**Hand-over after the visit: tending cart with collaborative arm**

The customer builds loading equipment for small turning and milling shops and sells it through dealers. They want a cart with a collaborative arm that is pushed up to a lathe or mill and feeds it through a night shift. They expect to sell 100 a year.

- **Work:** aluminium rings, 46 mm outside, 26 mm bore, 12 mm thick; 420 of them without anyone present. Later, discs up to 100 mm across and parts up to 60 mm tall.
- **Chuck:** finished part out and raw part in at one visit. Chips are blown off first.
- **Arm:** 10 kg at the tool flange, tool included; 1,200 mm from shoulder to wrist. No cable or hose outside it. IP54, because of coolant and chips. Other makers' tools must fit: ISO 9409-1-50-4-M6.
- **Operator:** refills from one end while the arm works, with no fence. Nothing lifted in refilling may exceed 10 kg. Screen, start, pause and emergency stop are at that end; the panel must survive a 250 N slap. A lockable drawer holds gauges.
- **Size, without the arm itself:** 900 mm wide, 1,550 mm long, 1,750 mm high. Mass with arm and parts: 400 kg at most. It rolls on workshop floors and stands firm when working.
- **Connections:** single-phase 220 V from a 10 A socket, about 500 W in ordinary work; air at 6 bar through a Euro coupler NW 7.2; machine signals through a 15-pole D-sub. The supply disconnector must be lockable and 600 to 1,900 mm above the floor (EN 60204-1).
- **Cost:** €25,000 to build. A ready-made arm would take most of that, so the arm is to be their own.

They weld, cut and fold sheet, turn, mill and powder coat in house. Nearby suppliers offer castings, forgings, mouldings, extrusions, stampings, printed parts, gears, springs, rubber and electronics.

---

## 420 rings do not fit on a table top

Each ring needs room for three fingers around it. At a pitch of 74 x 70, 420 rings cover 2.18 m2, but the whole permitted footprint is 0.9 x 1.55 = 1.40 m2. The store has to be stacked.

| Question | Options | Choice |
|---|---|---|
| Store | flat table; stacked trays that the arm pulls out; stacked trays on a lift | Lift. A gripper is 57 + 14 + 55 = 126 mm deep, and the shelves are 88 apart, so the arm cannot work between them |
| Arm's place | over the tray bay; on the rear wall | Rear wall. Over the bay its seat would cover part of the tray |
| Changing parts | one gripper, two visits; two grippers | Two, swapped by half a turn of the last axis |
| Arm wiring | every motor wired to the cart; one bus with a drive in each joint | Bus. Four wires and one hose pass through a 10 mm bore |

Ten shelves stand at the operator's end, and the lift works in the bay behind them. An eleventh tray lies on the lift table. Each tray holds 8 x 6 = 48 rings. The table's tray needs an empty shelf to return to, so an unattended run starts with ten full trays: 480 rings.

The 88 pitch leaves 82 from a tray's top to the next tray. Lifting a tray 5, to clear its stops, leaves 77 for the parts, and 72 where the outer columns pass under the runners' edges and stop screws. Over the rear 32 mm of a tray only 58 is free, because the lift's tongue reaches in under the tray above.

## Fetching a tray

The lift stops 14 under a shelf and puts two pins beneath the tray. It then rises 19, which takes the tray's edge over its 2.6 high stops. A second axis draws the tray 486 on to the table. The lift's stroke is 811. Both are bought ball screw axes.

A filled tray weighs 5.7 + 48 x 0.037 = 7.5 kg with a 6 mm aluminium plate. A steel plate of equal stiffness would be 4.2 thick and weigh 9.5 kg bare; with its rings it breaks the 10 kg limit. The 2 mm grid plate that centres the rings is held by two screws, so for another part size the tray needs only another grid.

## An arm that leans toward the machine

The bracket leans the first axis 30 degrees away from the cart. This puts the shoulder 163 x sin 30 = 82 mm further out than the base. The price is that J1 carries about half of the shoulder's gravity torque.

Shoulder to wrist centre is 647 + 600.5 + 102.5 = 1,350. With the load's centre 40 mm beyond the flange and the wrist turned for the longest lever, the load hangs 1.42 m out. It then asks 10 x 9.81 x 1.42 = 139 N m of J2, and the links add about 120 (estimate).

| Axis | Needed, held still | Rated / peak | Strain wave gear, motor |
|---|---|---|---|
| J1 | about 135 N m | 275 / 430 | size 32, 3.7 N m |
| J2 | about 260 | 275 / 430 | size 32, 3.7 N m |
| J3 | 10 x 9.81 x 0.77 + 37 = 113 | 120 / 204 | size 25, 1.6 N m |
| J4 | about 20 | 31 / 70 | size 17, 0.5 N m |
| J5, J6 | 10 x 9.81 x 0.134 = 13.1 at J5, plus about 0.4 for the hand itself | 14 / 36 | size 14, 0.42 N m |

All rows place the load's centre 40 mm beyond the flange. All gears are 100:1, so 180 degrees a second means 3,000 rpm at the motor. The shoulder motor gives 3.7 x 100 x 0.75 = 277 N m at an assumed 75% efficiency. Its brake holds 3.2 x 100 = 320 N m, more than J2 needs.

The gear's crossed roller bearing carries each link. At peak torque the 110 x 4 upper tube sees 430,000 / 34,060 = 13 MPa.

On the cart, the stretched arm and payload make about 350 N m at the wall. If the top two of the eight M10 bolts took it all, 297 above the plate's lower edge, each would pull 0.6 kN.

## One cartridge, four sizes

Motor, gear and bearings slide into each T-shaped housing from the output side, and one ring of screws holds them on a ledge. The drive board and brake lie under a cap at the other end. Two sets of shaft diameters, bearings, brakes and encoder rings serve all six joints, which keeps the part count and cost down.

A tube fixed to the output runs back through the hollow rotor, so the wires inside it are kept off the parts at motor speed. An O-ring, a foam gasket and rubber bands over the radial screws close each joint.

## Two grippers on a prism

A hollow triangular bracket puts the gripper axes 120 degrees apart, with the air nozzle on the ridge between them. In the inner hole of its bar, a 14 mm finger grips diameters from 44 to 72; the outer holes reach 132. Over a tray the fingers open only to a radius of 29. Their outer edges are then at 43, and the next ring starts at 70 - 23 = 47.

## What 100 carts a year allow

| Pieces | Material | Process, and what it asks |
|---|---|---|
| Frame, arm bracket | S235 tube, mostly 40 x 40 x 3, plate | sawn or laser cut, drilled, welded; rivet nuts in the thin walls |
| Skins, walls, bridge, drawer, pans | DC01, 1.5 and 2 | laser, bend; reliefs at corners |
| Bridge covers | stainless 304 | laser, bend |
| Runners | 6063 | extrusion: 20 a cart, 2,000 a year, one section for shelf, guide and wall |
| Trays, grids | 5052 | laser |
| Joint housings, elbow | A356 | sand casting, milled seats; 100 to 200 of a size do not repay a die |
| Arm tubes | 6061 | sawn, bonded in sockets and, at the elbow joint, over a spigot |
| Base, collar, tool flange, motor cans, wire tubes | 6061 | turning |
| Output flanges | 7075 | turning; threads carry the joint torque |
| Rotor shafts | C45 | turning, grinding |
| Caps | PA12 | powder printing, no tool |
| Gripper bracket | 6061 | milling |
| Gaskets, cable plugs | foam | die cutting |

Gears, motors, brakes, linear axes, controller, grippers, castors and switches are bought.

## Panel, power and air

A 30 x 6 steel rib crosses behind the panel near the stop button. If it takes the whole 250 N slap, it sees 250 x 428 x 212 / 640 / 900 = 39 MPa.

The supply enters on the left side through a fused inlet and a lockable switch, 850 above the floor at the operator's end. Full load is (1,500 + 108) / 220 = 7.3 A, or about 8 A with the supplies' losses. Air and machine signals enter low in the rear wall. A power pair, a CAN pair and a 3 mm hose run inside the arm. A welded drip pan under the lift table keeps coolant off the electrics.

## Building and servicing it

1. Weld and coat the frame; fit castors, feet, liners and skins.
2. Wire switch and inlet before the runners close the space behind them.
3. Fit drawer, runners, lift, bridge and bracket.
4. Build the arm from the base outward, threading the bus, then bolt it on.
5. Fit the tool and thread the air hose, then fit caps, covers and trays.

For service, each side vent panel unhooks once two screws are out and opens the way to the electrics, and each cap uncovers its drive board.

## Check against the brief

| Target | Verdict |
|---|---|
| 420 rings unattended | met by count: 480, with one shelf left empty; the arm's way into every nest is to be tested |
| Parts 46 to 100 across, 60 tall | met as drawn: 44 to 132, 72 tall; larger parts need their own grid, which must keep any over 58 tall off the rear 32 mm. The range must be worked out again once the gripper is chosen |
| One visit to the chuck; chips blown off | one visit met by layout, cycle to be tested; the blast left after 3.75 m of hose with a 2 mm bore is to be worked out, and the hose sized to it |
| 10 kg | partly missed: J5 keeps within its rated torque only with the load's centre within about 45 mm of the flange, and parts in the double gripper lie further out. Before release J5 needs the size 17 gear and motor of J4, 31 N m instead of 14, in a larger housing. With parts 120 mm beyond the flange J3 would need 10 x 9.81 x 0.84 + 37 = 119 N m of its rated 120, so the forearm must also become 100 shorter; J2, J3 and J4 must then be worked out again with the heavier wrist and a full double gripper, and the arm's resting pose and movements laid out anew, so that the fingers clear the tray, the wrist and the forearm |
| Reach 1,200 | met: 1,350, and still 1,250 with the forearm 100 shorter |
| No outside cables; ISO flange | met: bus and hose run inside; four M6 on a 50 circle, pilot 31.5, pin 6 |
| IP54 | to be tested |
| Refilling beside the working arm | missed as drawn: no independent channel watches arm and lift; the lift's stopping forces are set, the arm's speeds and contact forces are not yet; all are then to be tested |
| Lifted mass 10 kg | met with rings: 7.5 kg; a tray of larger parts must hold no more than 4.3 kg of them |
| 250 N slap | met for the rib: 44 MPa at worst, in its middle, against a yield point of 235. Not shown for the 1.5 sheet round the screen and upper buttons, which is to be worked out, then tested |
| Screen and buttons at the operator's end; lockable drawer | met: all on the panel at that end, stop button 1,374 up; drawer with cam lock |
| 900 x 1,550 x 1,750 | met: 812 over the switch knob, 1,404 with bracket, 1,553 |
| 400 kg | met by estimate with rings: 350 kg; with 4.3 kg of parts on every tray about 378, so that load is to be weighed |
| Rolling; standing firm | four castors of 200 kg each, rolling to be tested; about 3 to 1 against tipping over the rear feet, with the cart's centre taken at mid-length; hard stops to be tested |
| 10 A socket, air, signals, disconnector | met: about 8 A of 10, plug NW 7.2, 15-pole D-sub, switch at 850 (600 to 1,900 allowed) |
| 500 W in ordinary work | to be tested |
| €25,000 | not costed, to be done before release; served by the shared joint parts, sand castings, printed caps and steel sheet |

Known weak spots: J2 and J3 have only about 6% in hand at full stretch. Arm travel is limited by software alone. With an operator beside it that is not enough: no cart may be released until a second, independent channel watches position, speed and force of the arm, and of both axes of the lift, which a hand can reach through an empty shelf, and cuts the 48 V so that the brakes close. The gripper envelope, 62 x 54 and 384 g with its jaws, is small for an electric unit of 130 N a jaw. One of 1 to 1.5 kg is more likely; it has still to be chosen, and the bracket, the fingers' travel and the arm's torques checked with it. None of these changes is in the model yet: it still has the size 14 gear and motor at J5, the longer forearm and the small grippers, and it lacks the independent channel.

design.py (build123d, millimetres) builds the pieces and their assembly, and ends with product, the parts list, where each made piece names the folder of its shop programs. Its other words: bodies: what moves as one, the first standing still; joins: how the copies of a body hold; joints: a tree, each at 0 in the pose drawn; stops: copies that meet at the end of a range; couples: gears, screws, belts and cables; followers: pushed along until they touch; order: each copy with the way it comes from, and how far; show: about six seconds of the product at work; carries: the load of its use; yearly: how many are made in a year; spec: the ratings, loads, sizes and flows of such a product; drives: what moves each axis; tools: tool points with their payload; harnesses: wires and cables with their ends, holds and runs, cut to length. Part 1 of 4:

FILE: design.py
"""CNC machine tending cart: a tray store and its lift, with a six-axis collaborative arm and a double gripper."""
from collections import namedtuple
from itertools import groupby
from math import copysign, cos, radians, sin, tan
from types import SimpleNamespace as Sizes

from build123d import *


PITCH = {2.5: 0.45, 3: 0.5, 4: 0.7, 5: 0.8, 6: 1, 8: 1.25, 10: 1.5, 16: 2, 18: 1, 19: 1, 22: 1}
CLEAR = {2.5: 2.9, 3: 3.4, 4: 4.5, 5: 5.5, 6: 6.6, 10: 11}
RIVET_NUT = {4: (6, 8.5, 4.5), 5: (7, 9.8, 5.5), 6: (9, 11.5, 6.5)}  # hole, length when set, thread
CLINCH_HOLE = 4.2
K5, H7, PRESS, SLIP, PILOT, BOND = 0.01, 0.02, 0.03, 0.04, 0.12, 0.2  # on the diameter
STRETCH = 1.021  # of rubber on or in its seat

# Body
SHEET = 1.5
SILL, BODY_H = 95, 1100
RIM = SILL + BODY_H
HALF_W, HALF_L, OPENING = 402, 590, 316
BEVEL_X, BEVEL_Y = 44, 28
ARCH_TOP, ARCH_FOOT, ARCH_H, REVEAL = 376, 458, 843, 29
CAP_LIP = 18
LINER_X, LINER_TOP, LINER_FOOT, LINER_H = 378, 372, 452, 838
LINER_WINDOW, WINDOW_SILL = (710, 570), 50
VENT_X, VENT_TOP, VENT_FOOT, VENT_H, VENT_CREASE = 404, 359, 422, 686, 2
VENT_COLUMNS, VENT_FIRST, VENT_PITCH, VENT_D, VENT_SHRINK = 11, 38, 28.5, 14, 0.7
VENT_ROWS = [190 + 122 * block + 30 * row for block in range(3) for row in range(3)]
CLEAT_T, CLEAT_W, CLEAT_FOOT = 2, 30, 28
CLEAT_Z, CLEAT_Y = (SILL + 180, SILL + 780), 410
DOOR_Y, DOOR_Z, DOOR_SHIFT = 300, (SILL + 8, SILL + 645), 6
WALL_SEAM, WALL_SCREW_X = 820, 250

# Frame
TUBE, TUBE_WALL, TUBE_R = 40, 3, 5
RAIL_X = 338
INNER_X = RAIL_X - TUBE / 2
RACK_Y, MID_Y, REAR_Y = (-556, -132), 375, 560
FRONT, BACK = RACK_Y[0] - TUBE / 2, REAR_Y + TUBE / 2
PAD_T, PAD_X, PAD_Y = 10, (195, 358), (425, 575)
LOW_Z, TOP_Z = SILL + PAD_T + TUBE / 2, RIM - SHEET - TUBE / 2
DECK = LOW_Z + TUBE / 2
UPRIGHT = TOP_Z - LOW_Z - TUBE
POST_X, STUB_Z = 135, 798
PAN_T, PAN_END = 2, 534
FLOOR = DECK + PAN_T
CASTOR_AT, CASTOR_HOLES, CASTOR_D, CASTOR_TRAIL = (242, 525), 60, 63, 20
FOOT_Y = 460

# Trays
TRAY_W, TRAY_L, TRAY_T, GRID_T = 600, 480, 6, 2
LEVELS, LEVEL_PITCH, TOP_SHELF = 10, 88, 1171
SHELVES = [TOP_SHELF - LEVEL_PITCH * k for k in range(LEVELS)]
STORED_Y, DRAWN_Y, TRAY_OUT = sum(RACK_Y) / 2, 142, 490
NESTS = (74, 70, 8, 6)
BLANK_D, BLANK_BORE, BLANK_H = 46, 26, 12
RUNNER_L, RUNNER_H, RUNNER_W, RUNNER_T, SHELF_T, RUNNER_SCREW = 462, 80, 44, 2.5, 4, 50
DETENT_X, BEAD_T, BALL_D, BALL_OUT, BALL_STROKE = 292, 9, 4.5, 1.1, 1.5
STOP_X, STOP_D, STOP_H, NOTCH = 280, 7, 2.6, (26, 22)
PAN_Z, DRIP_Z, PAN_JOINT, PAN_LIP, PAN_DAM, PAN_SCREW_Z = 281, 277, -104, 15, 4, 290

# Tray lift. The table stops 14 under a shelf, runs its pins beneath the tray, rises 19, which takes the tray's edge over the
# stops, draws the tray on to its arms and brings it up to the robot. The tray that lies on the table needs one shelf emptied for it.
MAST = Sizes(w=100, h=56, top=70, carriage=100, m=6, holes=[(x, y) for x in (-35, 35) for y in (2, 29)])
PULLER = Sizes(w=50, h=18, top=26, carriage=60, m=5, holes=[(x, y) for x in (-17, 17) for y in (-20, 20)])
LIFT_UNDER, LIFT_OVER, MAST_Z, MAST_FOOT_T, MAST_SCREW_X = 14, 5, 1097, 8, 30
LIFT_RANGE, PULL_RANGE = (SHELVES[-1] - TOP_SHELF - LIFT_UNDER, LIFT_OVER), (STORED_Y - DRAWN_Y - 1, 0)
PIN_X, PIN_Y, PIN_D, PIN_H, PULLER_X, PULL_REACH = 140, 220, 10, 12, 90, 74
TABLE_T, TABLE_X, NOSE_Y, BEAM_T, BEAM_H, TIE_W, TIE_Y = 10, 175, -99, 20, 45, 20, -60

# Drawer
DRAWER_W, DRAWER_Z, SURROUND_TOP = 584, (120, 319), 338
BOX_Z, BOX_L, DRAWER_TRAVEL = (152, 275), 440, 320
GRIP_W, GRIP_H, GRIP_Z = 572, 20, 296
LOCK_Z = 248
LOCK_D, LOCK_FLATS, LOCK_L, CAM_L, CAM_W = 19, 16, 30.2, 40, 16
SLIDE_Z, SLIDE_L, SLIDE_T, BEARER_W = 215, 400, 12.7, 20
SLIDE_SCREWS, BOX_SCREWS = (40, 340), (70, 300)
BOX_HALF = INNER_X - BEARER_W - SLIDE_T

# Bridge
BRIDGE_H, FASCIA_H, FASCIA_Y = 358, 226, -510
LEG_X, LEG_Y, LEG_BEVEL, LEG_RETURN = (320, 400), (-497, -387), 30, 16
LEG_SCREWS, LEG_WAY, LEG_WAY_D, LEG_FOOT_T = (-468, -416), (378, -455), 27, 6
LEG_GROMMET, ARM_GROMMET = (20, 15, 25), (40, 32, 48)  # hole, bore, flange
RIB_W, RIB_T, RIB_Z = 30, 6, 13  # behind the fascia; it takes a blow on the stop button
BEAM_Z = BRIDGE_H - FASCIA_H
LIGHT_Y, LIGHTS = (-484, -456), [(69, 60, 246, 236), (245, 255, 281, 270), (279, 290, 318, 314)]
SCREEN_AT, SCREEN, DISPLAY, SCREEN_CUT = (-25, 120), (203, 154), (139, 88), (192, 138)
ACRYLIC_T = 3
BUTTON_X, BUTTON_Z, BUTTON_HOLE = 108, (185, 116, 47), 22.3  # IEC 60947-5-1, 22 mm
BACK_HALF, BACK_H, BACK_SCREW_X = 340, 192, 332
BACK_SLOTS, BACK_SLOT, BACK_SLANT = (46, 19, 12, 7), (30, 7), 20

# Arm bracket
LEAN, BASE_Z = 30, 986
WALL_PLATE_W, WALL_PLATE_Z, WALL_PLATE_T = 300, (718, 1040), 15
BRACKET_BOLTS = (745, 835, 925, 1015)
SPACER_D, SPACER_WALL = 16, 2.5
SEAT, SEAT_T, GUSSET_T, APRON_HOLE = 240, 20, 6, 80
ARM_WAY_Z, ARM_WAY_D = 880, 50
WALL_FACE = BACK + SHEET + WALL_PLATE_T
BASE_Y = WALL_FACE + SEAT_T * sin(radians(LEAN)) + SEAT / 2 * cos(radians(LEAN))

# Arm
SHOULDER_UP, SHOULDER_OUT, UPPER_ARM, ELBOW_OUT, FOREARM, WRIST_IN, WRIST_ON, FLANGE_ON = 163, 197, 647, 123.5, 600.5, 119, 102.5, 94
POSE, TRAVEL = (1.5, 42, 94.5, -27, 0, 13), 175
SEAM, RATIO = 0.5, 100
BASE_D, BASE_T, BASE_PCD, BASE_BORE = 220, 15, 190, 126
UPPER_D, UPPER_WALL, FORE_D, FORE_WALL, LAP = 110, 4, 72, 3, 25
COLLAR_H, SOCKET_D, ELBOW_THROAT = 18, 80, 4
CORD, CAP_WALL, CORE_R = 1.5, 1.6, 2
GASKET_T, GASKET_GAP = 3, 2
END_ROOM = 0.3  # before the outer ring of a rotor's floating bearing

# Rotor shaft, bearings, brake, encoder rings and board, in two sets
HEAVY = Sizes(name="Large", shaft=30, flat=13.5, bore=24, tube=22, tube_end=21, way=18, race=42, race_w=7, brake=66, brake_pcd=56, m=3, post_pcd=78, post=25, board=98, ring=56, inner_ring=38, lead=7, grip=4, bus_r=34.3, motor_r=40)
LIGHT = Sizes(name="Small", shaft=17, flat=7.4, bore=13, tube=12, tube_end=11.5, way=10, race=26, race_w=5, brake=38, brake_pcd=32, m=2.5, post_pcd=45, post=20, board=62, ring=38, inner_ring=24, lead=4, grip=2.8, bus_r=21.7, motor_r=24.4)


def joint_sizes(**given):
    """One size of joint. Housing levels count from the side port's axis, cartridge levels from the gear's output face."""
    j = Sizes(**given)
    j.face = j.front - 1.5
    j.ledge = j.face - j.gear_seat - j.can_flange
    j.mouth = j.gear_d + 0.4
    j.stack_top = -j.gear_l - 1.5 - j.winding
    j.stack_end = j.stack_top - j.stack
    j.can_floor = j.stack_end - j.winding - 2
    j.can_end = j.can_floor - j.hub.race_w - 1.5
    j.board_z = j.can_end - j.hub.post
    j.wave_end = -j.gear_l + j.hub.race_w + 3
    j.post_top = j.face + j.board_z - 1.6 - j.cap_post
    return j


# Couplings: a spigot in a port, held by radial screws under a band
BIG_PORT = Sizes(d=146, seat=143, bore=134, depth=15, m=5, n=12, screw=16)
MID_PORT = Sizes(d=110, seat=107, bore=99, depth=12, m=4, n=12, screw=12)
WRIST_PORT = Sizes(d=70, seat=68, bore=62, depth=10, m=3, n=8, screw=8)

SHOULDER = joint_sizes(
    name="Shoulder", d=148, front=106, rear=79, cap=102, slant=20, port=90.5, port_d=146, port_way=130, takes=BIG_PORT, gives=BIG_PORT,
    wall=5, hub=HEAVY, size=32, gear_d=139, gear_t=10, gear_seat=26, gear_l=62, gear_pcd=130, gear_m=5, gear_n=12, gear_screw=25, ledge_h=14,
    out_d=97, out_pcd=72, out_m=6, out_n=12, out_screw=16, web=8, roller=20, wave=14,
    stator=115, stack=29, winding=5.5, gap_d=87, magnet=72, rim=2.8, can=121, can_flange=5, lead_r=50, cap_post=50, roof=6)
ELBOW = joint_sizes(
    name="Elbow", d=112, front=68, rear=60, cap=76, slant=24, port=62, port_d=110, port_way=93, takes=None, gives=MID_PORT,
    wall=4, hub=HEAVY, size=25, gear_d=105, gear_t=8, gear_seat=20, gear_l=46, gear_pcd=97, gear_m=4, gear_n=12, gear_screw=20, ledge_h=11,
    out_d=72, out_pcd=54, out_m=6, out_n=8, out_screw=16, web=8, roller=15, wave=10,
    stator=85, stack=15, winding=4.5, gap_d=63, magnet=51, rim=2.2, can=89, can_flange=4, lead_r=37, cap_post=25, roof=3.5)
WRIST = joint_sizes(
    name="Wrist", d=82, front=70, rear=45, cap=64, slant=0, port=80, port_d=SOCKET_D, port_way=66, takes=None, gives=WRIST_PORT,
    wall=4, hub=LIGHT, size=17, gear_d=76, gear_t=7, gear_seat=18, gear_l=40, gear_pcd=70, gear_m=2.5, gear_n=12, gear_screw=16, ledge_h=8,
    out_d=48, out_pcd=32, out_m=4, out_n=8, out_screw=12, web=6, roller=13, wave=8,
    stator=60, stack=10, winding=4.5, gap_d=43, magnet=33, rim=1.8, can=64, can_flange=3, lead_r=25.5, cap_post=35, roof=2)
HAND = joint_sizes(
    name="Hand", d=72, front=53.5, rear=40, cap=63, slant=0, port=48.5, port_d=70, port_way=58, takes=WRIST_PORT, gives=WRIST_PORT,
    wall=3.5, hub=LIGHT, size=14, gear_d=66, gear_t=7, gear_seat=17, gear_l=35, gear_pcd=60, gear_m=2.5, gear_n=8, gear_screw=16, ledge_h=8,
    out_d=40, out_pcd=30, out_m=3, out_n=8, out_screw=12, web=6, roller=12, wave=6,
    stator=50, stack=14, winding=4, gap_d=35, magnet=26, rim=1.6, can=54, can_flange=3, lead_r=21.5, cap_post=20, roof=2)
POSTS_FROM, LEAD_ANGLE = 60, 120  # from the side port
BUS_ANGLE, BRIDGE_ANGLE, BRAKE_ANGLE = 24, 135, -88  # sockets on the drive boards
HOSE_D, PLUG_T, PLUG_WAYS, PLUGS_AT = 3, 5, 6, {"Upper arm": (130, 335, 535), "Forearm": (90, 305, 520)}

# Tool flange: ISO 9409-1-50-4-M6
FLANGE_D, FLANGE_PCD, FLANGE_PILOT, FLANGE_WAY, SOCKET_Z = 63, 50, 31.5, 24, 19
FLANGE_L = FLANGE_ON - HAND.front - SEAM

# Double gripper
PRISM_IN, PRISM_R, PRISM_WALL, PRISM_L, PRISM_FILLET = 38, 12, 7, 76, 7
GRIPPER_D, GRIPPER_L, GRIPPER_PCD, JAW_TOP, JAW_STROKE = 62, 54, 50, 57, 14
GRIPPER_SEAT = 33.5
BAR_R, BAR_W, BAR_H, BAR_SCREWS, BAR_HOLES = (20, 80), 16, 14, (25, 33), (43, 53, 63, 73)
FINGER_D, FINGER_L = 14, 55

# Units on the floor pan: the middle of each, and its screws from there
UNITS = {
    "Controller": ((0, 110), [(x, y) for x in (-200, 200) for y in (-110, 110)]),
    "Power supply": ((165, 405), [(-88, 0), (88, 0)]),
    "Mounting rail": ((-130, 400), [(-40, 0), (40, 0)]),
    "Fan": ((-280, 110), [(14, -45), (14, 45)]),
    "Air unit": ((-260, 462), [(0, -62), (0, 62)]),
}
EARTH_AT = (-55, 425)
SENSOR_AT = (240, 180)

# Main switch (EN 60204-1, 5.3) and inlet above the left vent panel, at the operator's end; the machine tool's socket in the lower rear wall
SUPPLY_Z, SWITCH_Y, INLET_Y, LINER_STUD_Z, STUD_FLANGE, SIGNAL_Z = 850, -305, -210, 785, 1, 200
SWITCH_PLATE, SWITCH_PLATE_T, SWITCH_BODY, SWITCH_DEEP, SWITCH_PITCH, SWITCH_HOLE, SWITCH_SEAT = 64, 6, 58, 37, 48, 12, 2
KNOB_L, KNOB_W, KNOB_H, KNOB_SHAFT, SHACKLE_D, SHACKLE_R = 52, 12, 24, 8, 7, 19
INLET_CUT, SOCKET_FLANGE, SOCKET_PITCH, INLET_DEEP, SIGNAL_DEEP = (48, 28), (76, 34, 2), 64, 40, 16

# Air inlet: a G1/4 extension through the lower rear wall, with a plug for a Euro coupler NW 7.2
AIR_CASE, AIR_IN_D, AIR_IN_PROUD, AIR_PLUG_D, AIR_PLUG_L, AIR_BORE = (50, 110, 110), 16, 5, 12, 20, 7.2
AIR_IN_OFF = 15  # from the unit's middle, so that a key reaches the screw below
AIR_IN = Vector(UNITS["Air unit"][0][0] + AIR_IN_OFF, BACK + SHEET + AIR_IN_PROUD + AIR_PLUG_L, SIGNAL_Z)

UP = (Align.CENTER, Align.CENTER, Align.MIN)
X, Y, Z = Vector(1, 0, 0), Vector(0, 1, 0), Vector(0, 0, 1)
Bore = namedtuple("Bore", "at along d depth kind", defaults=["plain"])  # kind: plain, tapped, blind (tapped), reamed or sunk


def frame(origin=(0, 0, 0), z=Z, x=None):
    return Location(Plane(origin, x_dir=x, z_dir=z))


def ring(pcd, count, start=None):
    """Points on a bolt circle, half a pitch off the x axis unless a start is given."""
    first = 180 / count if start is None else start
    return [(pcd / 2 * cos(radians(first + 360 * k / count)), pcd / 2 * sin(radians(first + 360 * k / count))) for k in range(count)]


def outline(points, plane=Plane.XY):
    with BuildSketch(plane) as sketch:
        with BuildLine():
            Polyline(*points, close=True)
        make_face()
    return sketch.sketch


def chamfered(profile):
    """Corners (diameter, z) or (diameter, z, chamfer) as points (radius, z)."""
    corners, points = [Vector(c[0] / 2, c[1]) for c in profile], []
    for k, corner in enumerate(corners):
        if len(profile[k]) == 2:
            points.append(corner)
        else:
            points += [corner + (corners[n % len(corners)] - corner).normalized() * profile[k][2] for n in (k - 1, k + 1)]
    return [(p.X, p.Y) for p in points]


def half_section(profile):
    return outline(chamfered(profile), Plane.XZ)


def turned(profile, holes=()):
    with BuildPart() as piece:
        revolve(half_section(profile), Axis.Z)
        drill(holes)
    return piece.part


def sleeve(bore, d, low, high):
    return [(bore, low), (d, low), (d, high), (bore, high)]


def drill(holes):
    """Cuts holes in the part that is being built."""
    for (d, depth, kind), alike in groupby(holes, lambda h: h[2:]):
        with Locations(*[frame(h.at, h.along) for h in alike]):
            Cylinder(d / 2, depth, align=UP, mode=Mode.SUBTRACT)
            if kind == "blind":
                Cylinder((d - PITCH[d]) / 2, depth + 2 * PITCH[d], align=UP, mode=Mode.SUBTRACT)
            if kind == "sunk":
                Cone(sink(d) / 2, d / 2, (sink(d) - d) / 2, align=UP, mode=Mode.SUBTRACT)


def sink(hole):
    """Countersink that takes an ISO 10642 head 0.3 below the surface; on other holes it is 1 deep."""
    return next((2.24 * m + 0.6 for m, d in CLEAR.items() if d == hole), hole + 2)


def down(points, z, d, depth, kind="plain"):
    return [Bore((x, y, z), -Z, d, depth, kind) for x, y in points]


def strip(points, t, plane=Plane.XY):
    """Section of a bent sheet: the metal lies left of the line through the points, and each bend has an inner radius of t."""
    line = [Vector(p) for p in points]
    ways = [(b - a).normalized() for a, b in zip(line, line[1:])]
    lefts = [Z.cross(way) for way in ways]
    other = [p + (a + b) * (t / (1 + a.dot(b))) for p, a, b in zip(line, lefts[:1] + lefts, lefts + lefts[-1:])]
    with BuildSketch(plane) as section:
        add(outline(line + other[::-1]))
        for p, q, a, b in zip(line[1:], other[1:], ways, ways[1:]):
            for corner, radius in zip((p, q), (2 * t, t) if a.cross(b).Z > 0 else (t, 2 * t)):
                fillet(section.vertices().sort_by_distance(corner)[0], radius)
    return section.sketch


def lip(start, end, inward, t, angle, width, back=(0, 0), end_width=None):
    """Folds a flange on the part that is being built. Start to end runs along the outer face's edge, with the sheet on its right as seen from inward."""
    along = Vector(end) - Vector(start)
    root = frame(start, inward, along)
    bend = root * Pos(0, 0, 2 * t)
    revolve(outline([(0, 0), (along.length, 0), (along.length, t), (0, t)], Plane(root * Rot(90, 0, 0))), Axis(bend.position, along), angle)
    leaf = Plane(bend * Rot(angle, 0, 0) * Pos(0, 0, -2 * t))
    extrude(outline([(0, 0), (along.length, 0), (along.length - back[1], end_width or width), (back[0], width)], leaf), t, dir=leaf.z_dir)


def other_hand(piece):
    with BuildPart() as mirrored:
        mirror(piece, Plane.YZ)
    return mirrored.part


# ---- Frame: tubes run along their own z ----

H = TUBE / 2
BEARER_L = RACK_Y[1] - RACK_Y[0] + TUBE


def nut_hole(side, z, m, half=H):
    """For a rivet nut, whose countersunk head lies flush."""
    return Bore(side * half + Z * z, -side, RIVET_NUT[m][0], TUBE_WALL, "sunk")


TUBES = {  # width, length, holes
    "bottom_rail": (TUBE, BACK - FRONT, [Bore((0, H, s * FOOT_Y - FRONT), -Y, 18, TUBE) for s in (-1, 1)]
                    + [nut_hole(side, s * y - FRONT, 5) for side, y in ((Y, CLEAT_Y), (-Y, DOOR_Y)) for s in (-1, 1)]),
    "top_rail": (TUBE, BACK - FRONT, [nut_hole(Y, y - FRONT, 6) for y in LEG_SCREWS]),
    "rack_upright": (TUBE, UPRIGHT, [nut_hole(-X, z - RUNNER_SCREW - DECK, 5) for z in SHELVES] + [nut_hole(-X, PAN_SCREW_Z - DECK, 5)]
                     + [nut_hole(Y * s, z - DECK, 5) for s in (-1, 1) for z in CLEAT_Z]),
    "bay_upright": (TUBE, UPRIGHT, [nut_hole(-Y, z - DECK, 5) for z in CLEAT_Z]),
    "arm_post": (TUBE, UPRIGHT, [Bore((0, H, z - DECK), -Y, SPACER_D + BOND, TUBE) for z in BRACKET_BOLTS] + [nut_hole(-Y, PAN_SCREW_Z - DECK, 5)]),
    "cross_member": (TUBE, 2 * INNER_X, []),
    "rear_member": (TUBE, 2 * INNER_X, [nut_hole(side, INNER_X + s * x, m) for side, x, m in ((Y, WALL_SCREW_X, 5), (-X, MAST_SCREW_X, 6)) for s in (-1, 1)]),
    "wall_stub": (TUBE, INNER_X - POST_X - H, [nut_hole(Y, INNER_X - WALL_SCREW_X, 5)]),
    "slide_bearer": (BEARER_W, BEARER_L, [nut_hole(X, z, 4, BEARER_W / 2) for z in SLIDE_SCREWS]),
}


def frame_tube(width, length, holes):
    with BuildPart() as tube:
        with BuildSketch():
            RectangleRounded(width, TUBE, TUBE_R)
            RectangleRounded(width - 2 * TUBE_WALL, TUBE - 2 * TUBE_WALL, TUBE_R - TUBE_WALL, mode=Mode.SUBTRACT)
        extrude(amount=length)
        drill(holes)
    return tube.part


CASTOR_SCREWS = [(s * CASTOR_HOLES / 2, t * CASTOR_HOLES / 2) for s in (-1, 1) for t in (-1, 1)]
PAD_HOLES = down([(CASTOR_AT[0] + x, CASTOR_AT[1] + y) for x, y in CASTOR_SCREWS], PAD_T / 2, 6, PAD_T, "tapped") + down([(RAIL_X, FOOT_Y)], PAD_T / 2, 16, PAD_T, "tapped")


def make_corner_plate():
    with BuildPart() as plate:
        with BuildSketch(Plane.XY.offset(-PAD_T / 2)):
            with Locations((PAD_X[0], PAD_Y[0])):
                RectangleRounded(PAD_X[1] - PAD_X[0], PAD_Y[1] - PAD_Y[0], 6, align=Align.MIN)
        extrude(amount=PAD_T)
        drill(PAD_HOLES)
    return plate.part


PAN_HOLES = down([(x + u, y + v) for (x, y), screws in UNITS.values() for u, v in screws], PAN_T, RIVET_NUT[4][0], PAN_T, "sunk")


def make_floor_pan():
    with BuildPart() as pan:
        with BuildSketch():
            with Locations((0, RACK_Y[0])):
                RectangleRounded(2 * INNER_X - 2, PAN_END - RACK_Y[0], 4, align=UP[1:])
        extrude(amount=PAN_T)
        drill(PAN_HOLES + down([EARTH_AT], PAN_T, CLEAR[5], PAN_T))
    return pan.part


def make_drawer_surround():
    with BuildPart() as surround:
        with BuildSketch():
            Rectangle(2 * RAIL_X, SURROUND_TOP - SILL, align=UP[1:])
            with Locations((0, DRAWER_Z[0] - 2 - SILL)):
                Rectangle(DRAWER_W + 4, DRAWER_Z[1] - DRAWER_Z[0] + 4, align=UP[1:], mode=Mode.SUBTRACT)
        extrude(amount=PAN_T)
    return surround.part


# ---- Side skins, liners and rear walls: heights count from the sill, those of the rear walls from the floor ----

def make_side_skin():
    """Orange arch with bevelled corners; the arch's edges fold in at 45 degrees."""
    corner = [(OPENING, HALF_L), (HALF_W - BEVEL_X, HALF_L), (HALF_W, HALF_L - BEVEL_Y)]
    arch = [(-ARCH_FOOT, 0), (-ARCH_TOP, ARCH_H), (ARCH_TOP, ARCH_H), (ARCH_FOOT, 0)]
    with BuildPart() as skin:
        extrude(strip([(x, -y) for x, y in corner] + corner[::-1], SHEET), BODY_H, dir=Z)
        extrude(outline(arch, Plane.YZ.offset(HALF_W)), 5, both=True, mode=Mode.SUBTRACT)
        for a, b, mitres in zip(arch, arch[1:], [(3, REVEAL), (REVEAL, REVEAL), (REVEAL, 3)]):
            start, end = Vector(HALF_W, *a), Vector(HALF_W, *b)
            relief = (end - start).normalized() * 5
            lip(start + relief, end - relief, -X, SHEET, 45, REVEAL, mitres)
    return skin.part


def make_right_rim():
    edge, x, y = OPENING + 2 * SHEET, HALF_W - SHEET - 0.1, HALF_L - SHEET - 0.1
    corner = [(edge, y), (x - BEVEL_X, y), (x, y - BEVEL_Y)]
    with BuildPart() as rim:
        extrude(outline([(u, -v) for u, v in corner] + corner[::-1]), SHEET, dir=-Z)
        lip((edge, REAR_Y - H - 2, 0), (edge, -y, 0), -Z, SHEET, 90, CAP_LIP)
        drill(down([(RAIL_X, y) for y in LEG_SCREWS], 0, 8, SHEET) + down([LEG_WAY], 0, LEG_GROMMET[0], SHEET))
    return rim.part


def make_left_rim():
    return other_hand(make_right_rim())


def cleat(reach):
    """Angle that is welded behind a panel; the screw hole lies on the origin."""
    with BuildPart() as angle:
        extrude(strip([(-12, 0), (reach, 0), (reach, CLEAT_FOOT)], CLEAT_T, Plane.XZ), CLEAT_W / 2, both=True)
        drill(down([(0, 0)], CLEAT_T, 6, CLEAT_T))
    return angle.part


def make_door_cleat():
    """It passes through a slot in the liner, and its notch slides over the slot's end."""
    inside, edge = LINER_X - SHEET - 0.4 - RAIL_X, CLEAT_W / 2
    with BuildPart() as hook:
        add(cleat(VENT_X - RAIL_X - (DOOR_Y + edge) * tan(radians(VENT_CREASE)) - SHEET))
        extrude(outline([(inside, edge - DOOR_SHIFT), (inside + 3, edge - DOOR_SHIFT), (inside + 3, edge), (inside - 1.5, edge), (inside, edge - 2.5)]), CLEAT_T, dir=Z, mode=Mode.SUBTRACT)
    return hook.part


def make_side_liner():
    with BuildPart() as liner:
        with BuildSketch():
            Polygon((-LINER_FOOT, 0), (LINER_FOOT, 0), (LINER_TOP, LINER_H), (-LINER_TOP, LINER_H), align=None)
            with Locations((0, WINDOW_SILL)):
                RectangleRounded(*LINER_WINDOW, 20, align=UP[1:], mode=Mode.SUBTRACT)
            with Locations(*[(s * DOOR_Y - DOOR_SHIFT, z - SILL) for s in (-1, 1) for z in DOOR_Z]):
                Rectangle(CLEAT_W + 1.2, CLEAT_T + 1, align=UP[1:], mode=Mode.SUBTRACT)
        extrude(amount=-SHEET)
    return liner.part


SWITCH_SCREWS = [(s * SWITCH_PITCH / 2, t * SWITCH_PITCH / 2) for s in (-1, 1) for t in (-1, 1)]
SOCKET_SCREWS = [(s * SOCKET_PITCH / 2, 0) for s in (-1, 1)]


def socket_cut_out(face):
    """Cuts the window for a flanged socket, and the holes for its clinch nuts, in the panel that is being built."""
    with BuildSketch(Plane(face)) as holes:
        Rectangle(*INLET_CUT)
        with Locations(*SOCKET_SCREWS):
            Circle(CLINCH_HOLE / 2)
    extrude(holes.sketch, -SHEET, mode=Mode.SUBTRACT)


def make_left_liner():
    with BuildPart() as liner:
        add(make_side_liner())
        with BuildSketch(Plane(Pos(-SWITCH_Y, SUPPLY_Z - SILL))):  # for the main switch
            Circle(SWITCH_HOLE / 2)
            with Locations(*SWITCH_SCREWS):
                Circle(CLEAR[4] / 2)
        extrude(amount=-SHEET, mode=Mode.SUBTRACT)
        socket_cut_out(Pos(-INLET_Y, SUPPLY_Z - SILL))  # for the inlet
    return liner.part


def make_vent_panel():
    """The door to the electrics. Creased down its middle; the holes shrink toward the ends."""
    fall, rise = tan(radians(VENT_CREASE)), VENT_X - LINER_X - 2 * SHEET - 0.1

    def face(y, z):
        return Vector(-abs(y) * fall, y, z)

    with BuildPart() as panel:
        extrude(strip([face(-VENT_FOOT - 5, 0), (0, 0), face(VENT_FOOT + 5, 0)], SHEET), VENT_H, dir=Z)
        extrude(outline([(-VENT_FOOT, 0), (VENT_FOOT, 0), (VENT_TOP, VENT_H), (-VENT_TOP, VENT_H)], Plane.YZ), 30, both=True, mode=Mode.INTERSECT)
        inward = {side: Vector(-1, -side * fall, 0).normalized() for side in (-1, 1)}
        for side in inward:
            foot, top = face(side * VENT_FOOT, 0), face(side * VENT_TOP, VENT_H)
            for edge in [(foot, top), (face(side * (VENT_TOP - 2), VENT_H), face(side * 4, VENT_H))]:
                start, end = edge[::side]
                lip(start, end, inward[side], SHEET, 90, rise + start.X, end_width=rise + end.X)
        drill([Bore(face(side * (VENT_FIRST + VENT_PITCH * k), z) - inward[side], inward[side], VENT_D - VENT_SHRINK * k, 4) for k in range(VENT_COLUMNS) for side in inward for z in VENT_ROWS])
    return panel.part


def bracket_holes(t, cable_way=ARM_WAY_D):
    return [Bore((s * POST_X, t, z), -Y, CLEAR[10], t) for s in (-1, 1) for z in BRACKET_BOLTS] + [Bore((0, t, ARM_WAY_Z), -Y, cable_way, t)]


def make_upper_wall():
    """Hooks over the top cross member; its tongue lies under the arm bracket."""
    top, tongue = RIM - 2 * SHEET, WALL_PLATE_W / 2
    half = [(tongue, WALL_PLATE_Z[0]), (tongue, WALL_SEAM), (OPENING - 1, WALL_SEAM), (OPENING - 1, top)]
    with BuildPart() as wall:
        extrude(outline(half + [(-x, z) for x, z in half[::-1]], Plane.XZ), SHEET, dir=Y)
        lip((1 - OPENING, SHEET, top), (OPENING - 1, SHEET, top), -Y, SHEET, 90, TUBE - SHEET)
        drill(bracket_holes(SHEET, ARM_GROMMET[0]))
    return wall.part


WALL_SCREWS = [(s * WALL_SCREW_X, z) for s in (-1, 1) for z in (LOW_Z, STUB_Z)]
SIGNAL_FACE = frame((WALL_SCREW_X, SHEET, SIGNAL_Z), Y, -X)


def make_lower_wall():
    notch = WALL_PLATE_W / 2 + 1
    half = [(OPENING - 1, SILL), (OPENING - 1, WALL_SEAM - 1), (notch, WALL_SEAM - 1), (notch, WALL_PLATE_Z[0] - 1)]
    with BuildPart() as wall:
        extrude(outline(half + [(-x, z) for x, z in half[::-1]], Plane.XZ), SHEET, dir=Y)
        drill([Bore((x, SHEET, z), -Y, 6, SHEET) for x, z in WALL_SCREWS])
        socket_cut_out(SIGNAL_FACE)
        drill([Bore((AIR_IN.X, SHEET, AIR_IN.Z), -Y, AIR_IN_D + 2, SHEET)])  # for the air inlet
    return wall.part


# ---- Tray store ----

GUIDE, TRACK = INNER_X - TRAY_W / 2 - 1, INNER_X - DETENT_X
STOP_Y = TRAY_L / 2 - NOTCH[1] + STOP_D / 2
RUNNER_SECTION = [(0, -RUNNER_H), (RUNNER_T, -RUNNER_H), (RUNNER_T, -SHELF_T - 2), (RUNNER_T + 2, -SHELF_T), (TRACK - 8, -SHELF_T), (TRACK - 7, -BEAD_T), (TRACK + 7, -BEAD_T), (TRACK + 8, -SHELF_T),
                  (RUNNER_W, -SHELF_T), (RUNNER_W, 0), (GUIDE, 0), (GUIDE, TRAY_T + GRID_T), (GUIDE - 3, TRAY_T + GRID_T), (GUIDE - 3, 0), (0, 0)]
RUNNER_HOLES = ([Bore((RUNNER_T, -RUNNER_SCREW, y - STORED_Y), -X, 6, RUNNER_T) for y in RACK_Y] + [Bore((TRACK, 0, 0), -Y, 8, BEAD_T, "tapped")]
                + [Bore((INNER_X - STOP_X, 0, s * STOP_Y), -Y, 4, SHELF_T, "tapped") for s in (-1, 1)])


def make_runner():
    with BuildPart() as runner:
        extrude(outline(RUNNER_SECTION), RUNNER_L / 2, both=True)
        drill(RUNNER_HOLES)
    return runner.part


GRID_SCREWS = [(s * (TRAY_W / 2 - 22), 0) for s in (-1, 1)]
TRAY_HOLES = down(GRID_SCREWS, TRAY_T, 4, TRAY_T, "tapped") + [Bore((-DETENT_X, 0, 0), Z, 2, TRAY_T, "sunk")]


def tray_blank():
    """The rear corners are notched for the stops, and the lift's pins enter the two holes."""
    x, y = TRAY_W / 2, TRAY_L / 2
    half = [(x, -y), (x, y - NOTCH[1]), (x - NOTCH[0], y - NOTCH[1]), (x - NOTCH[0], y)]
    with BuildSketch() as blank:
        add(outline(half + [(-u, v) for u, v in half[::-1]]))
        fillet(blank.vertices(), 3)
        with Locations((-PIN_X, PIN_Y), (PIN_X, PIN_Y)):
            Circle(PIN_D / 2 + 0.2, mode=Mode.SUBTRACT)
    return blank.sketch


def make_tray():
    with BuildPart() as tray:
        extrude(tray_blank(), TRAY_T)
        for edge, depth in ((-TRAY_L / 2, 6), (TRAY_L / 2 - NOTCH[1], -6)):  # tapered mouths that wedge the detent's ball down
            extrude(Pos(-DETENT_X, edge) * outline([(-3, 0), (3, 0), (1.1, depth), (-1.1, depth)]), TRAY_T, dir=Z, mode=Mode.SUBTRACT)
        drill(TRAY_HOLES)
    return tray.part


def make_grid_plate():
    with BuildPart() as plate:
        with BuildSketch():
            add(tray_blank())
            with GridLocations(*NESTS):
                Circle(BLANK_D / 2 + 0.3, mode=Mode.SUBTRACT)
            with Locations(*GRID_SCREWS):
                Circle(CLEAR[4] / 2, mode=Mode.SUBTRACT)
        extrude(amount=GRID_T)
    return plate.part


def pan_holes(y, into, level):
    return [Bore((s * POST_X, y, PAN_SCREW_Z - level), Y * into, 6, SHEET) for s in (-1, 1)]


def make_store_floor():
    """Keeps chips off the drawer; the lock's cam rises through its slot."""
    x, front, rear = INNER_X - 2 * SHEET, RACK_Y[0] - 9, PAN_JOINT - 2 * SHEET
    ear = GRIP_W / 2 + 6
    half = [(x, rear), (x, front), (ear, front), (ear, RACK_Y[0])]
    with BuildPart() as floor:
        with BuildSketch():
            add(outline(half + [(-u, v) for u, v in half[::-1]]))
            with Locations((0, FRONT - PAN_T + LOCK_L - 0.6)):
                Rectangle(CAM_L + CAM_W, 4, align=UP[1:], mode=Mode.SUBTRACT)
        extrude(amount=SHEET, dir=-Z)
        for start, end in (((x, rear - 1), (x, front)), ((-x, front), (-x, rear - 1)), ((1 - x, rear), (x - 1, rear)), ((ear - 40, RACK_Y[0]), (40 - ear, RACK_Y[0]))):
            lip((*start, -SHEET), (*end, -SHEET), Z, SHEET, 90, PAN_LIP)
        drill([Bore((s * INNER_X, y, PAN_SCREW_Z - PAN_Z), X * -s, 6, SHEET) for s in (-1, 1) for y in RACK_Y] + pan_holes(PAN_JOINT, -1, PAN_Z))
    return floor.part


MAST_BACK = REAR_Y - H


def make_drip_pan():
    """Keeps chips and coolant off the electrics, and lifts out through the top. The lips round the mast stay under the table; all corners are welded tight."""
    x, front, rear, notch = OPENING - 2 - 2 * SHEET, PAN_JOINT + 2 * SHEET, MAST_BACK - 2 * SHEET, MAST.w / 2 + 3 + 2 * SHEET
    throat = MAST_BACK - MAST.top - 3 - 2 * SHEET
    flank, dam = throat + PAN_DAM + 3 * SHEET, notch - 2 * SHEET - 0.5
    half = [(x, front), (x, rear), (notch, rear), (notch, throat)]
    with BuildPart() as pan:
        extrude(outline(half + [(-u, v) for u, v in half[::-1]]), SHEET, dir=-Z)
        for start, end in (((x, rear - 1), (x, front + 1)), ((-x, front + 1), (-x, rear - 1)), ((x - 1, front), (1 - x, front)), ((1 - x, rear), (-notch - 1, rear)), ((notch + 1, rear), (x - 1, rear))):
            lip((*start, -SHEET), (*end, -SHEET), Z, SHEET, 90, PAN_LIP + PAN_Z - DRIP_Z)
        for start, end in (((-notch, rear - 1), (-notch, flank)), ((-dam, throat), (dam, throat)), ((notch, flank), (notch, rear - 1))):
            lip((*start, -SHEET), (*end, -SHEET), Z, SHEET, 90, PAN_DAM)
        drill(pan_holes(PAN_JOINT, 1, DRIP_Z) + pan_holes(MAST_BACK, -1, DRIP_Z) + down([SENSOR_AT], 0, 18.4, SHEET))
    return pan.part


# ---- Lift table: heights count from the tray's underside ----

TABLE = Pos(0, 0, TOP_SHELF)
MAST_AT = frame((0, MAST_BACK, MAST_Z), -Y, X)
BED, BEAM_Y, PULLER_Y = -TABLE_T - PULLER.top, MAST_BACK - MAST.top - BEAM_T / 2, DRAWN_Y + PIN_Y + PULL_REACH
BEAM_SCREWS = [(x, MAST_Z + y - TOP_SHELF) for x, y in MAST.holes]
ARM_SCREW_Z = [BED - BEAM_H / 2 + 14 * k for k in (-1, 0, 1)]
FOOT_X = [PULLER_X + s * (PULLER.w / 2 + 5) for s in (-1, 1)]
BEAM_HOLES = ([Bore((x, -BEAM_T / 2, z), Y, CLEAR[6], BEAM_T) for x, z in BEAM_SCREWS] + down([(x, 0) for x in FOOT_X], BED, 4, 9, "blind")
              + [Bore((s * (TABLE_X + TABLE_T / 2), -BEAM_T / 2, z), Y, CLEAR[5], BEAM_T) for s in (-1, 1) for z in ARM_SCREW_Z])
TIE_HOLES = [Bore((s * TABLE_X, 0, 0), X * -s, 6, 13, "blind") for s in (-1, 1)] + down([(x, 0) for x in FOOT_X], TIE_W / 2, 4, 9, "blind")
ARM_HOLES = [Bore((0, BEAM_Y - BEAM_T / 2, z), -Y, 5, 12, "blind") for z in ARM_SCREW_Z] + [Bore((TABLE_T / 2, TIE_Y, BED - TIE_W / 2), -X, CLEAR[6], TABLE_T)]
TONGUE_SCREWS = [(PULLER_X + x, PULL_REACH + y) for x, y in PULLER.holes]
TONGUE_HOLES = down([(-PIN_X, 0), (PIN_X, 0)], 0, 6, TABLE_T, "tapped") + down(TONGUE_SCREWS, 0, CLEAR[5], TABLE_T)


def make_table_beam():
    with BuildPart() as beam:
        with Locations((0, 0, BED - BEAM_H)):
            Box(2 * (TABLE_X + TABLE_T + 3), BEAM_T, BEAM_H, align=UP)
        drill(BEAM_HOLES)
    return beam.part


def make_table_tie():
    with BuildPart() as tie:
        Box(2 * TABLE_X, TIE_W, TIE_W)
        drill(TIE_HOLES)
    return tie.part


def make_table_arm():
    """The tray slides up the ramp at its nose."""
    root = BEAM_Y - BEAM_T / 2
    with BuildPart() as arm:
        extrude(outline([(NOSE_Y, -4), (NOSE_Y + 15, 0), (DRAWN_Y + TRAY_L / 2, 0), (root, BED + 4), (root, BED - BEAM_H), (NOSE_Y, BED - TIE_W)], Plane.YZ), TABLE_T / 2, both=True)
        drill(ARM_HOLES)
    return arm.part


def make_draw_tongue():
    end, side, tail = PIN_X + 12, PULLER.w / 2, PULL_REACH + PULLER.carriage / 2
    with BuildPart() as tongue:
        with BuildSketch() as plan:
            add(outline([(-end, -12), (end, -12), (end, 12), (PULLER_X + side, 30), (PULLER_X + side, tail), (PULLER_X - side, tail), (-end, 12)]))
            fillet(plan.vertices(), 5)
        extrude(amount=-TABLE_T)
        drill(TONGUE_HOLES)
    return tongue.part


# ---- Drawer ----

def lock_section(play):
    """Two flats keep the barrel from turning."""
    with BuildSketch() as section:
        Circle((LOCK_D + play) / 2)
        Rectangle(LOCK_FLATS + play, 2 * LOCK_D, mode=Mode.INTERSECT)
    return section.sketch


def make_drawer_front():
    with BuildPart() as front:
        with BuildSketch():
            RectangleRounded(DRAWER_W, DRAWER_Z[1] - DRAWER_Z[0], 2, align=UP[1:])
            with Locations((0, GRIP_Z - DRAWER_Z[0])):
                RectangleRounded(GRIP_W, GRIP_H, 2, mode=Mode.SUBTRACT)
            add(Pos(0, LOCK_Z - DRAWER_Z[0]) * lock_section(0.2), mode=Mode.SUBTRACT)
        extrude(amount=PAN_T)
    return front.part


def make_drawer_grip():
    half = GRIP_H / 2 + 8
    with BuildPart() as grip:
        extrude(strip([(0, -half), (16, -half), (16, half), (0, half)], SHEET, Plane.YZ), GRIP_W / 2 + 3, both=True)
    return grip.part


def make_drawer_box():
    x, wall = BOX_HALF - 2 * SHEET, BOX_Z[1] - BOX_Z[0]
    with BuildPart() as box:
        extrude(strip([(-BOX_HALF, wall), (-BOX_HALF, 0), (BOX_HALF, 0), (BOX_HALF, wall)], SHEET, Plane.XZ), BOX_L, dir=Y)
        lip((2 - x, BOX_L, 0), (x - 2, BOX_L, 0), Z, SHEET, 90, wall - 2 * SHEET)
        drill([Bore((s * BOX_HALF, y, SLIDE_Z - BOX_Z[0]), X * -s, CLEAR[4], SHEET) for s in (-1, 1) for y in BOX_SCREWS])
    return box.part


# ---- Bridge: heights count from the rim ----

LEG_PLAN = [(LEG_X[0], LEG_Y[0]), (LEG_X[1], LEG_Y[0]), (LEG_X[1], LEG_Y[1] - LEG_BEVEL), (LEG_X[1] - LEG_BEVEL, LEG_Y[1]), (LEG_X[0], LEG_Y[1])]
COVER_SCREWS = [(y, z) for y in (LEG_Y[0] + 10, LEG_Y[1] - 10) for z in (16, BEAM_Z - 17)]
BACK_SCREW_Z = (BEAM_Z + 16, BEAM_Z + BACK_H - 16)


def leg_holes(side):
    return [Bore((side * LEG_X[0], y, z), X * side, CLINCH_HOLE, SHEET) for y, z in COVER_SCREWS] + [Bore((side * BACK_SCREW_X, LEG_Y[1], z), -Y, CLINCH_HOLE, SHEET) for z in BACK_SCREW_Z]


def make_right_leg():
    with BuildPart() as leg:
        extrude(strip([(LEG_X[0], LEG_Y[0] + LEG_RETURN), *LEG_PLAN, (LEG_X[0], LEG_Y[1] - LEG_RETURN)], SHEET), BRIDGE_H - SHEET, dir=Z)
        for heights in LIGHTS:
            extrude(outline(list(zip(LIGHT_Y + LIGHT_Y[::-1], heights)), Plane.YZ.offset(LEG_X[1])), 3, both=True, mode=Mode.SUBTRACT)
        drill(leg_holes(1))
    return leg.part


def make_left_leg():
    return other_hand(make_right_leg())


def make_leg_foot():
    with BuildPart() as foot:
        with BuildSketch(Plane.XY.offset(-LEG_FOOT_T / 2)) as plan:
            Polygon(*LEG_PLAN, align=None)
            offset(amount=-SHEET - 0.1, kind=Kind.INTERSECTION)
            fillet(plan.vertices(), 3)
            with Locations(*[(RAIL_X, y) for y in LEG_SCREWS]):
                Circle(CLEAR[6] / 2, mode=Mode.SUBTRACT)
            with Locations(LEG_WAY):
                Circle(LEG_WAY_D / 2, mode=Mode.SUBTRACT)
        extrude(amount=LEG_FOOT_T)
    return foot.part


def make_leg_cover():
    with BuildPart() as cover:
        with BuildSketch(Plane.YZ):
            with Locations((LEG_Y[0] + 1, 1)):
                RectangleRounded(LEG_Y[1] - LEG_Y[0] - 2, BEAM_Z - 2, 2, align=Align.MIN)
            with Locations(*COVER_SCREWS):
                Circle(CLEAR[3] / 2, mode=Mode.SUBTRACT)
        extrude(amount=SHEET / 2, both=True)
    return cover.part


def make_leg_window():
    with BuildPart() as window:
        with BuildSketch(Plane.YZ):
            RectangleRounded(LIGHT_Y[1] - LIGHT_Y[0] + 14, 280, 2)
        extrude(amount=ACRYLIC_T / 2, both=True)
    return window.part


def make_bridge_top():
    rear = LEG_Y[1] - 2 * SHEET
    half = [*LEG_PLAN[1:4], (LEG_X[0] + 2, LEG_Y[1]), (LEG_X[0] + 2, rear - 2), (LEG_X[0] - 0.5, rear - 2), (LEG_X[0] - 0.5, rear)]
    with BuildPart() as top:
        extrude(outline(half + [(-x, y) for x, y in half[::-1]]), SHEET, dir=-Z)
        lip((half[-1][0], rear, 0), (-half[-1][0], rear, 0), -Z, SHEET, 90, 38)
    return top.part


def make_fascia():
    """A shallow pan that faces +z."""
    x, low, high = HALF_W - 2 * SHEET - 2, 2 * SHEET, FASCIA_H - 2 * SHEET
    corners = [Vector(-x, low), Vector(x, low), Vector(x, high), Vector(-x, high)]
    with BuildPart() as fascia:
        with BuildSketch():
            add(outline(corners))
            with Locations(SCREEN_AT):
                Rectangle(*SCREEN_CUT, mode=Mode.SUBTRACT)
            with Locations(*[(BUTTON_X, z) for z in BUTTON_Z]):
                Circle(BUTTON_HOLE / 2, mode=Mode.SUBTRACT)
        extrude(amount=-SHEET)
        for a, b in zip(corners, corners[1:] + corners[:1]):
            relief = (b - a).normalized()
            lip(a + relief, b - relief, -Z, SHEET, 90, LEG_Y[0] - FASCIA_Y - 2 * SHEET)
    return fascia.part


def make_screen_frame():
    with BuildPart() as trim:
        with BuildSketch():
            RectangleRounded(SCREEN[0] + 8, SCREEN[1] + 8, 3)
            Rectangle(SCREEN[0] + 0.6, SCREEN[1] + 0.6, mode=Mode.SUBTRACT)
        extrude(amount=ACRYLIC_T)
    return trim.part


def make_bridge_back():
    across, up, columns, rows = BACK_SLOTS
    with BuildPart() as back:
        with BuildSketch(Plane.XZ) as face:
            with Locations((0, 2 * SHEET)):
                Rectangle(2 * BACK_HALF, BACK_H - 2 * SHEET, align=UP[1:])
            fillet(face.vertices().group_by(Axis.Y)[-1], 12)
            for row in range(rows):
                with Locations((0, BACK_H / 2 + up * (row - rows // 2))), GridLocations(across, 0, columns, 1):
                    SlotOverall(*BACK_SLOT, rotation=BACK_SLANT * (-1) ** row, mode=Mode.SUBTRACT)
            with Locations(*[(s * BACK_SCREW_X, z - BEAM_Z) for s in (-1, 1) for z in BACK_SCREW_Z]):
                Circle(CLEAR[3] / 2, mode=Mode.SUBTRACT)
        extrude(amount=-SHEET)
        lip((LEG_X[0] - 3, SHEET, 2 * SHEET), (3 - LEG_X[0], SHEET, 2 * SHEET), -Y, SHEET, 90, LEG_Y[1] - LEG_Y[0] - 2 * SHEET)
    return back.part


# ---- Arm bracket ----

BASE = Pos(0, BASE_Y, BASE_Z) * Rot(-LEAN, 0, 0)
HEEL, TOE = [(BASE * Pos(0, s * SEAT / 2, -SEAT_T)).position for s in (-1, 1)]

KNEE = Vector(0, WALL_FACE, WALL_PLATE_Z[0] + 8)
BASE_BOLTS, BASE_DOWELS = ring(BASE_PCD, 4), ring(BASE_PCD, 2, 0)
SEAT_HOLES = down(BASE_BOLTS, 0, 10, SEAT_T, "tapped") + down(BASE_DOWELS, 0, 8 - PRESS, SEAT_T, "reamed")


def make_wall_plate():
    with BuildPart() as plate:
        with BuildSketch(Plane.XZ):
            with Locations((0, WALL_PLATE_Z[0])):
                RectangleRounded(WALL_PLATE_W, WALL_PLATE_Z[1] - WALL_PLATE_Z[0], 8, align=UP[1:])
        extrude(amount=-WALL_PLATE_T)
        drill(bracket_holes(WALL_PLATE_T))
    return plate.part


def make_arm_seat():
    with BuildPart() as seat:
        with BuildSketch():
            RectangleRounded(SEAT, SEAT, 3)
            Circle(ARM_WAY_D / 2 + 10, mode=Mode.SUBTRACT)
        extrude(amount=-SEAT_T)
        drill(SEAT_HOLES)
    return seat.part


def make_gusset():
    with BuildPart() as gusset:
        extrude(outline([(p.Y - KNEE.Y, p.Z - KNEE.Z) for p in (KNEE, TOE, HEEL)], Plane.YZ), GUSSET_T / 2, both=True)
    return gusset.part


def make_apron():
    """Closes the bracket from knee to toe; a hand reaches the arm's cable through its hole."""
    slope = TOE - KNEE
    start = GUSSET_T / tan(radians(slope.get_angle(Z)))
    end = slope.length - GUSSET_T / tan(radians(slope.get_angle(TOE - HEEL)))
    with BuildPart() as apron:
        with BuildSketch():
            with Locations((0, (start + end) / 2)):
                Rectangle(SEAT - 2 * GUSSET_T, end - start)
                Circle(APRON_HOLE / 2, mode=Mode.SUBTRACT)
        extrude(amount=GUSSET_T)
    return apron.part


# ---- Arm: a joint's z points to its output, and its x out of the side port ----

def radial(port, face, d):
    """Places on a diameter d for the screws of a coupling, z outward; face: the port's mouth, z into the port."""
    return [face * frame((x, y, port.depth / 2), (x, y, 0), Z) for x, y in ring(d, port.n)]


def way(place, direction=Z):
    return (place * Pos(direction)).position - place.position


def point(place, x=0, y=0, z=0):
    return (place * Pos(x, y, z)).position


def port_holes(port, face=Location()):
    return [Bore(p.position, -way(p), CLEAR[port.m], (port.seat - port.bore) / 2 + 1, "sunk") for p in radial(port, face, port.seat)]


def port_profile(port, z=0, into=1):
    """From the floor of a port's bore, round its mouth, to the end of the band's seat."""
    floor = z + into * port.depth
    return [(port.bore, floor), (port.bore, z, 0.4), (port.seat, z), (port.seat, floor), (port.d, floor)]


def ledge_holes(j):
    return down(ring(j.gear_pcd, j.gear_n), j.ledge, j.gear_m, j.ledge_h + CORE_R / 2, "tapped")


def port_end(j):
    return j.port + LAP * (j is ELBOW)


def housing_skin(j, stock=0):
    """The barrel and its side branch."""
    with BuildPart() as skin:
        with Locations((0, 0, -j.rear - stock)):
            Cylinder(j.d / 2, j.rear + j.front + 2 * stock, rotation=(0, 0, 180), align=UP)
        with BuildSketch(Plane(frame(z=X, x=Z))):
            Circle(j.port_d / 2)
        extrude(amount=port_end(j) + stock)
    return skin.part


def housing_room(j, stock=0, prints=1):
    """What the core leaves open; the ledge that carries the drive cartridge stands in it."""
    inside, under = j.d - 2 * j.wall, j.ledge - j.ledge_h
    with BuildPart() as room:
        with BuildSketch(Plane(frame(z=X, x=Z))):
            Circle(j.port_way / 2)
        extrude(amount=port_end(j) + prints)
        with Locations((0, 0, under)):
            Cylinder(j.d / 2, j.front, rotation=(0, 0, 180), align=UP, mode=Mode.SUBTRACT)
        mouth, bore = j.mouth - 2 * stock, j.can - 2 * stock
        with BuildSketch(Plane(frame(z=Y, x=-X))) as section:
            add(outline(chamfered([(0, -j.rear - prints), (inside, -j.rear - prints), (inside, under), (bore, under), (bore, j.ledge + stock), (mouth, j.ledge + stock), (mouth, j.front + prints), (0, j.front + prints)])))
            for corner in [(inside / 2, under)] + [(mouth / 2, j.ledge + stock)] * (stock > 0):
                fillet(section.vertices().sort_by_distance(Vector(corner))[0], CORE_R)
        revolve(axis=Axis.Z)
    return room.part


def housing(j):
    mouth = frame((j.port, 0, 0), -X, Z)
    with BuildPart() as shell:
        add(housing_skin(j))
        add(housing_room(j), mode=Mode.SUBTRACT)
        revolve(half_section([(0, j.front - 0.5), (j.mouth, j.front - 0.5), (j.mouth + 2, j.front + 0.5), (0, j.front + 0.5)]), Axis.Z, mode=Mode.SUBTRACT)  # lead-in for the O-ring
        if j is ELBOW:  # spigot for the upper arm's tube
            revolve(mouth * half_section(sleeve(UPPER_D - 2 * UPPER_WALL - BOND, j.d, -LAP, 0)), Axis.X, mode=Mode.SUBTRACT)
        else:
            bore, depth = (j.takes.bore, j.takes.depth) if j.takes else (FORE_D + BOND, LAP)
            revolve(mouth * half_section([(0, 0), (bore + 0.8, 0), (bore, 0.4), (bore, depth), (0, depth)]), Axis.X, mode=Mode.SUBTRACT)
        if j.takes:
            revolve(mouth * half_section(sleeve(j.takes.seat, j.d, 0, j.takes.depth)), Axis.X, mode=Mode.SUBTRACT)
            drill(port_holes(j.takes, mouth))
        drill(ledge_holes(j))
    return shell.part


def posts(hub):
    return ring(hub.post_pcd, 3, POSTS_FROM)


def cap(j):
    """Its skirt slips over the barrel. The large ones are ribbed and have a slanted edge; the small ones are notched for their screws."""
    bore, edge, top = j.d + 1.2, -j.port_d / 2 - 1, -j.cap
    outside, crown = bore + 2 * CAP_WALL, j.d - (6 if j.slant else 0)
    roof, seat, ledge, inside = top + j.roof, j.post_top - 3, -j.rear - GASKET_GAP, j.d - 2 * j.wall
    with BuildPart() as lid:
        revolve(half_section([(0, top), (crown, top, 2), (outside, ledge), (outside, edge + j.slant), (bore, edge + j.slant),
                              (bore, ledge), (inside, ledge), (inside, ledge - 2), (crown - 2 * CAP_WALL - 1, roof, 1), (0, roof)]), Axis.Z)
        if j.slant:
            extrude(outline([(outside / 2, edge), (outside / 2, 0), (-outside / 2, 0), (-outside / 2, edge + j.slant - 0.5)], Plane.XZ), j.d, both=True, mode=Mode.SUBTRACT)
            with BuildSketch(Plane.XY.offset(top)):
                with Locations(Rot(0, 0, 50)), GridLocations(9, 0, 2 * int(j.d / 20), 1):
                    Rectangle(3.5, j.d)
                Circle(crown / 2 - 6, mode=Mode.INTERSECT)
            extrude(amount=1.2, mode=Mode.SUBTRACT)
        reach = 0 if j.slant else j.d / 2
        for width, low, high, mode in ((j.hub.m + 7, roof - 0.5, j.post_top, Mode.ADD), (j.hub.m + 3.5, top, seat, Mode.SUBTRACT)):
            with BuildSketch(Plane.XY.offset(low)):
                with PolarLocations(j.hub.post_pcd / 2 + reach / 2, 3, POSTS_FROM):
                    SlotOverall(reach + width, width) if reach else Circle(width / 2)
                if mode == Mode.ADD:
                    Circle(crown / 2 - 0.8, mode=Mode.INTERSECT)
            extrude(amount=high - low, mode=mode)
        drill(down(posts(j.hub), j.post_top, CLEAR[j.hub.m], 4))
    return lid.part


def gasket(j):
    """Closed-cell foam between the barrel's end and the cap, squeezed by a third."""
    return turned(sleeve(j.d - 2 * j.wall, j.d, -GASKET_T / 2, GASKET_T / 2))


# ---- Drive cartridge: levels count from the gear's output face ----

def can_profile(j):
    top, hub, rest = -j.gear_seat, j.hub, j.stator - 2 * j.rim + 1.2
    return [(j.stator + SLIP, top, 0.4), (j.gear_d, top), (j.gear_d, top - j.can_flange), (j.can - PILOT, top - j.can_flange), (j.can - PILOT, j.can_end, 0.8),
            (hub.race - 3, j.can_end), (hub.race - 3, j.can_end + 1.5), (hub.race + H7, j.can_end + 1.5), (hub.race + H7, j.can_floor, 0.4), (rest, j.can_floor), (rest, j.stack_end), (j.stator + SLIP, j.stack_end)]


def can_holes(j):
    hub, wall = j.hub, j.can_floor - j.can_end
    threads = [Bore((x, y, j.can_end), Z, hub.m, wall, "tapped") for x, y in posts(hub) + ring(hub.brake_pcd, 3, 30)]
    return threads + [Bore((*ring(2 * j.lead_r, 1, LEAD_ANGLE)[0], j.can_end), Z, hub.lead, wall)] + down(ring(j.gear_pcd, j.gear_n), -j.gear_seat, CLEAR[j.gear_m], j.can_flange)


def shaft_profile(j, stock=0):
    hub, seat, drum = j.hub, j.hub.shaft + K5 + stock, j.magnet - SLIP
    end, nose, tail, collar = hub.shaft - 1 - SLIP + stock, j.wave_end + j.wave, j.board_z + 5, j.stack_end - 2
    return [(hub.bore, nose), (end, nose, 0.4), (end, j.wave_end), (seat, j.wave_end), (seat, -j.gear_l), (hub.shaft + 2.5, -j.gear_l), (hub.shaft + 2.5, j.stack_top + 2),
            (drum, j.stack_top + 2, 0.5), (drum, collar), (j.magnet + 3, collar), (j.magnet + 3, collar - 2), (hub.shaft + 2.5, collar - 2), (hub.shaft + 2.5, j.can_floor),
            (seat, j.can_floor), (seat, j.can_end + 1), (end, j.can_end + 1), (end, tail, 0.4), (hub.bore, tail)]


def shaft_flats(j):
    """From and to, along the shaft: one flat drives the wave generator, the other the brake disc."""
    return [(j.wave_end, j.wave_end + j.wave), (j.can_end - 1, j.board_z + 5)]


def rotor_shaft(j):
    with BuildPart() as shaft:
        revolve(half_section(shaft_profile(j)), Axis.Z)
        for inner, end in shaft_flats(j):
            with Locations((0, j.hub.flat - SLIP + 1, (inner + end) / 2)):
                Box(j.hub.shaft, 2, abs(end - inner), mode=Mode.SUBTRACT)
    return shaft.part


def flatted_hub(hub, d, low, high):
    with BuildPart() as disc:
        with BuildSketch(Plane.XY.offset(low)):
            Circle(d / 2)
            Circle((hub.shaft - 1) / 2, mode=Mode.SUBTRACT)
            with Locations((0, hub.flat)):
                Rectangle(hub.shaft / 2, 1.5, align=UP[1:])
        extrude(amount=high - low)
    return disc.part


def dish(j):
    return j.gives.d - 2 * j.gives.screw - 13


def seal_groove(j):
    """Root diameter, lower and upper flank."""
    return j.mouth - 1.7 * CORD, -2.5, -0.5


def output_profile(j, groove=True):
    shoulder, rim, spigot = 1.5 + SEAM, j.mouth - 0.5, j.gives.bore - PILOT
    end, (root, low, high) = shoulder + j.gives.depth - 0.5, seal_groove(j)
    return [(j.hub.tube_end, 0, 0.2), (j.out_d + SLIP, 0), (j.out_d + SLIP, -2, 0.3), (j.stator + 2, -2), (j.stator + 2, -4), (rim, -4, 0.3),
            *([(rim, low), (root, low), (root, high), (rim, high)] if groove else []),
            (rim, shoulder), (spigot, shoulder), (spigot, end, 0.5), (dish(j), end, 0.5), (dish(j), j.web), (j.hub.tube_end, j.web)]
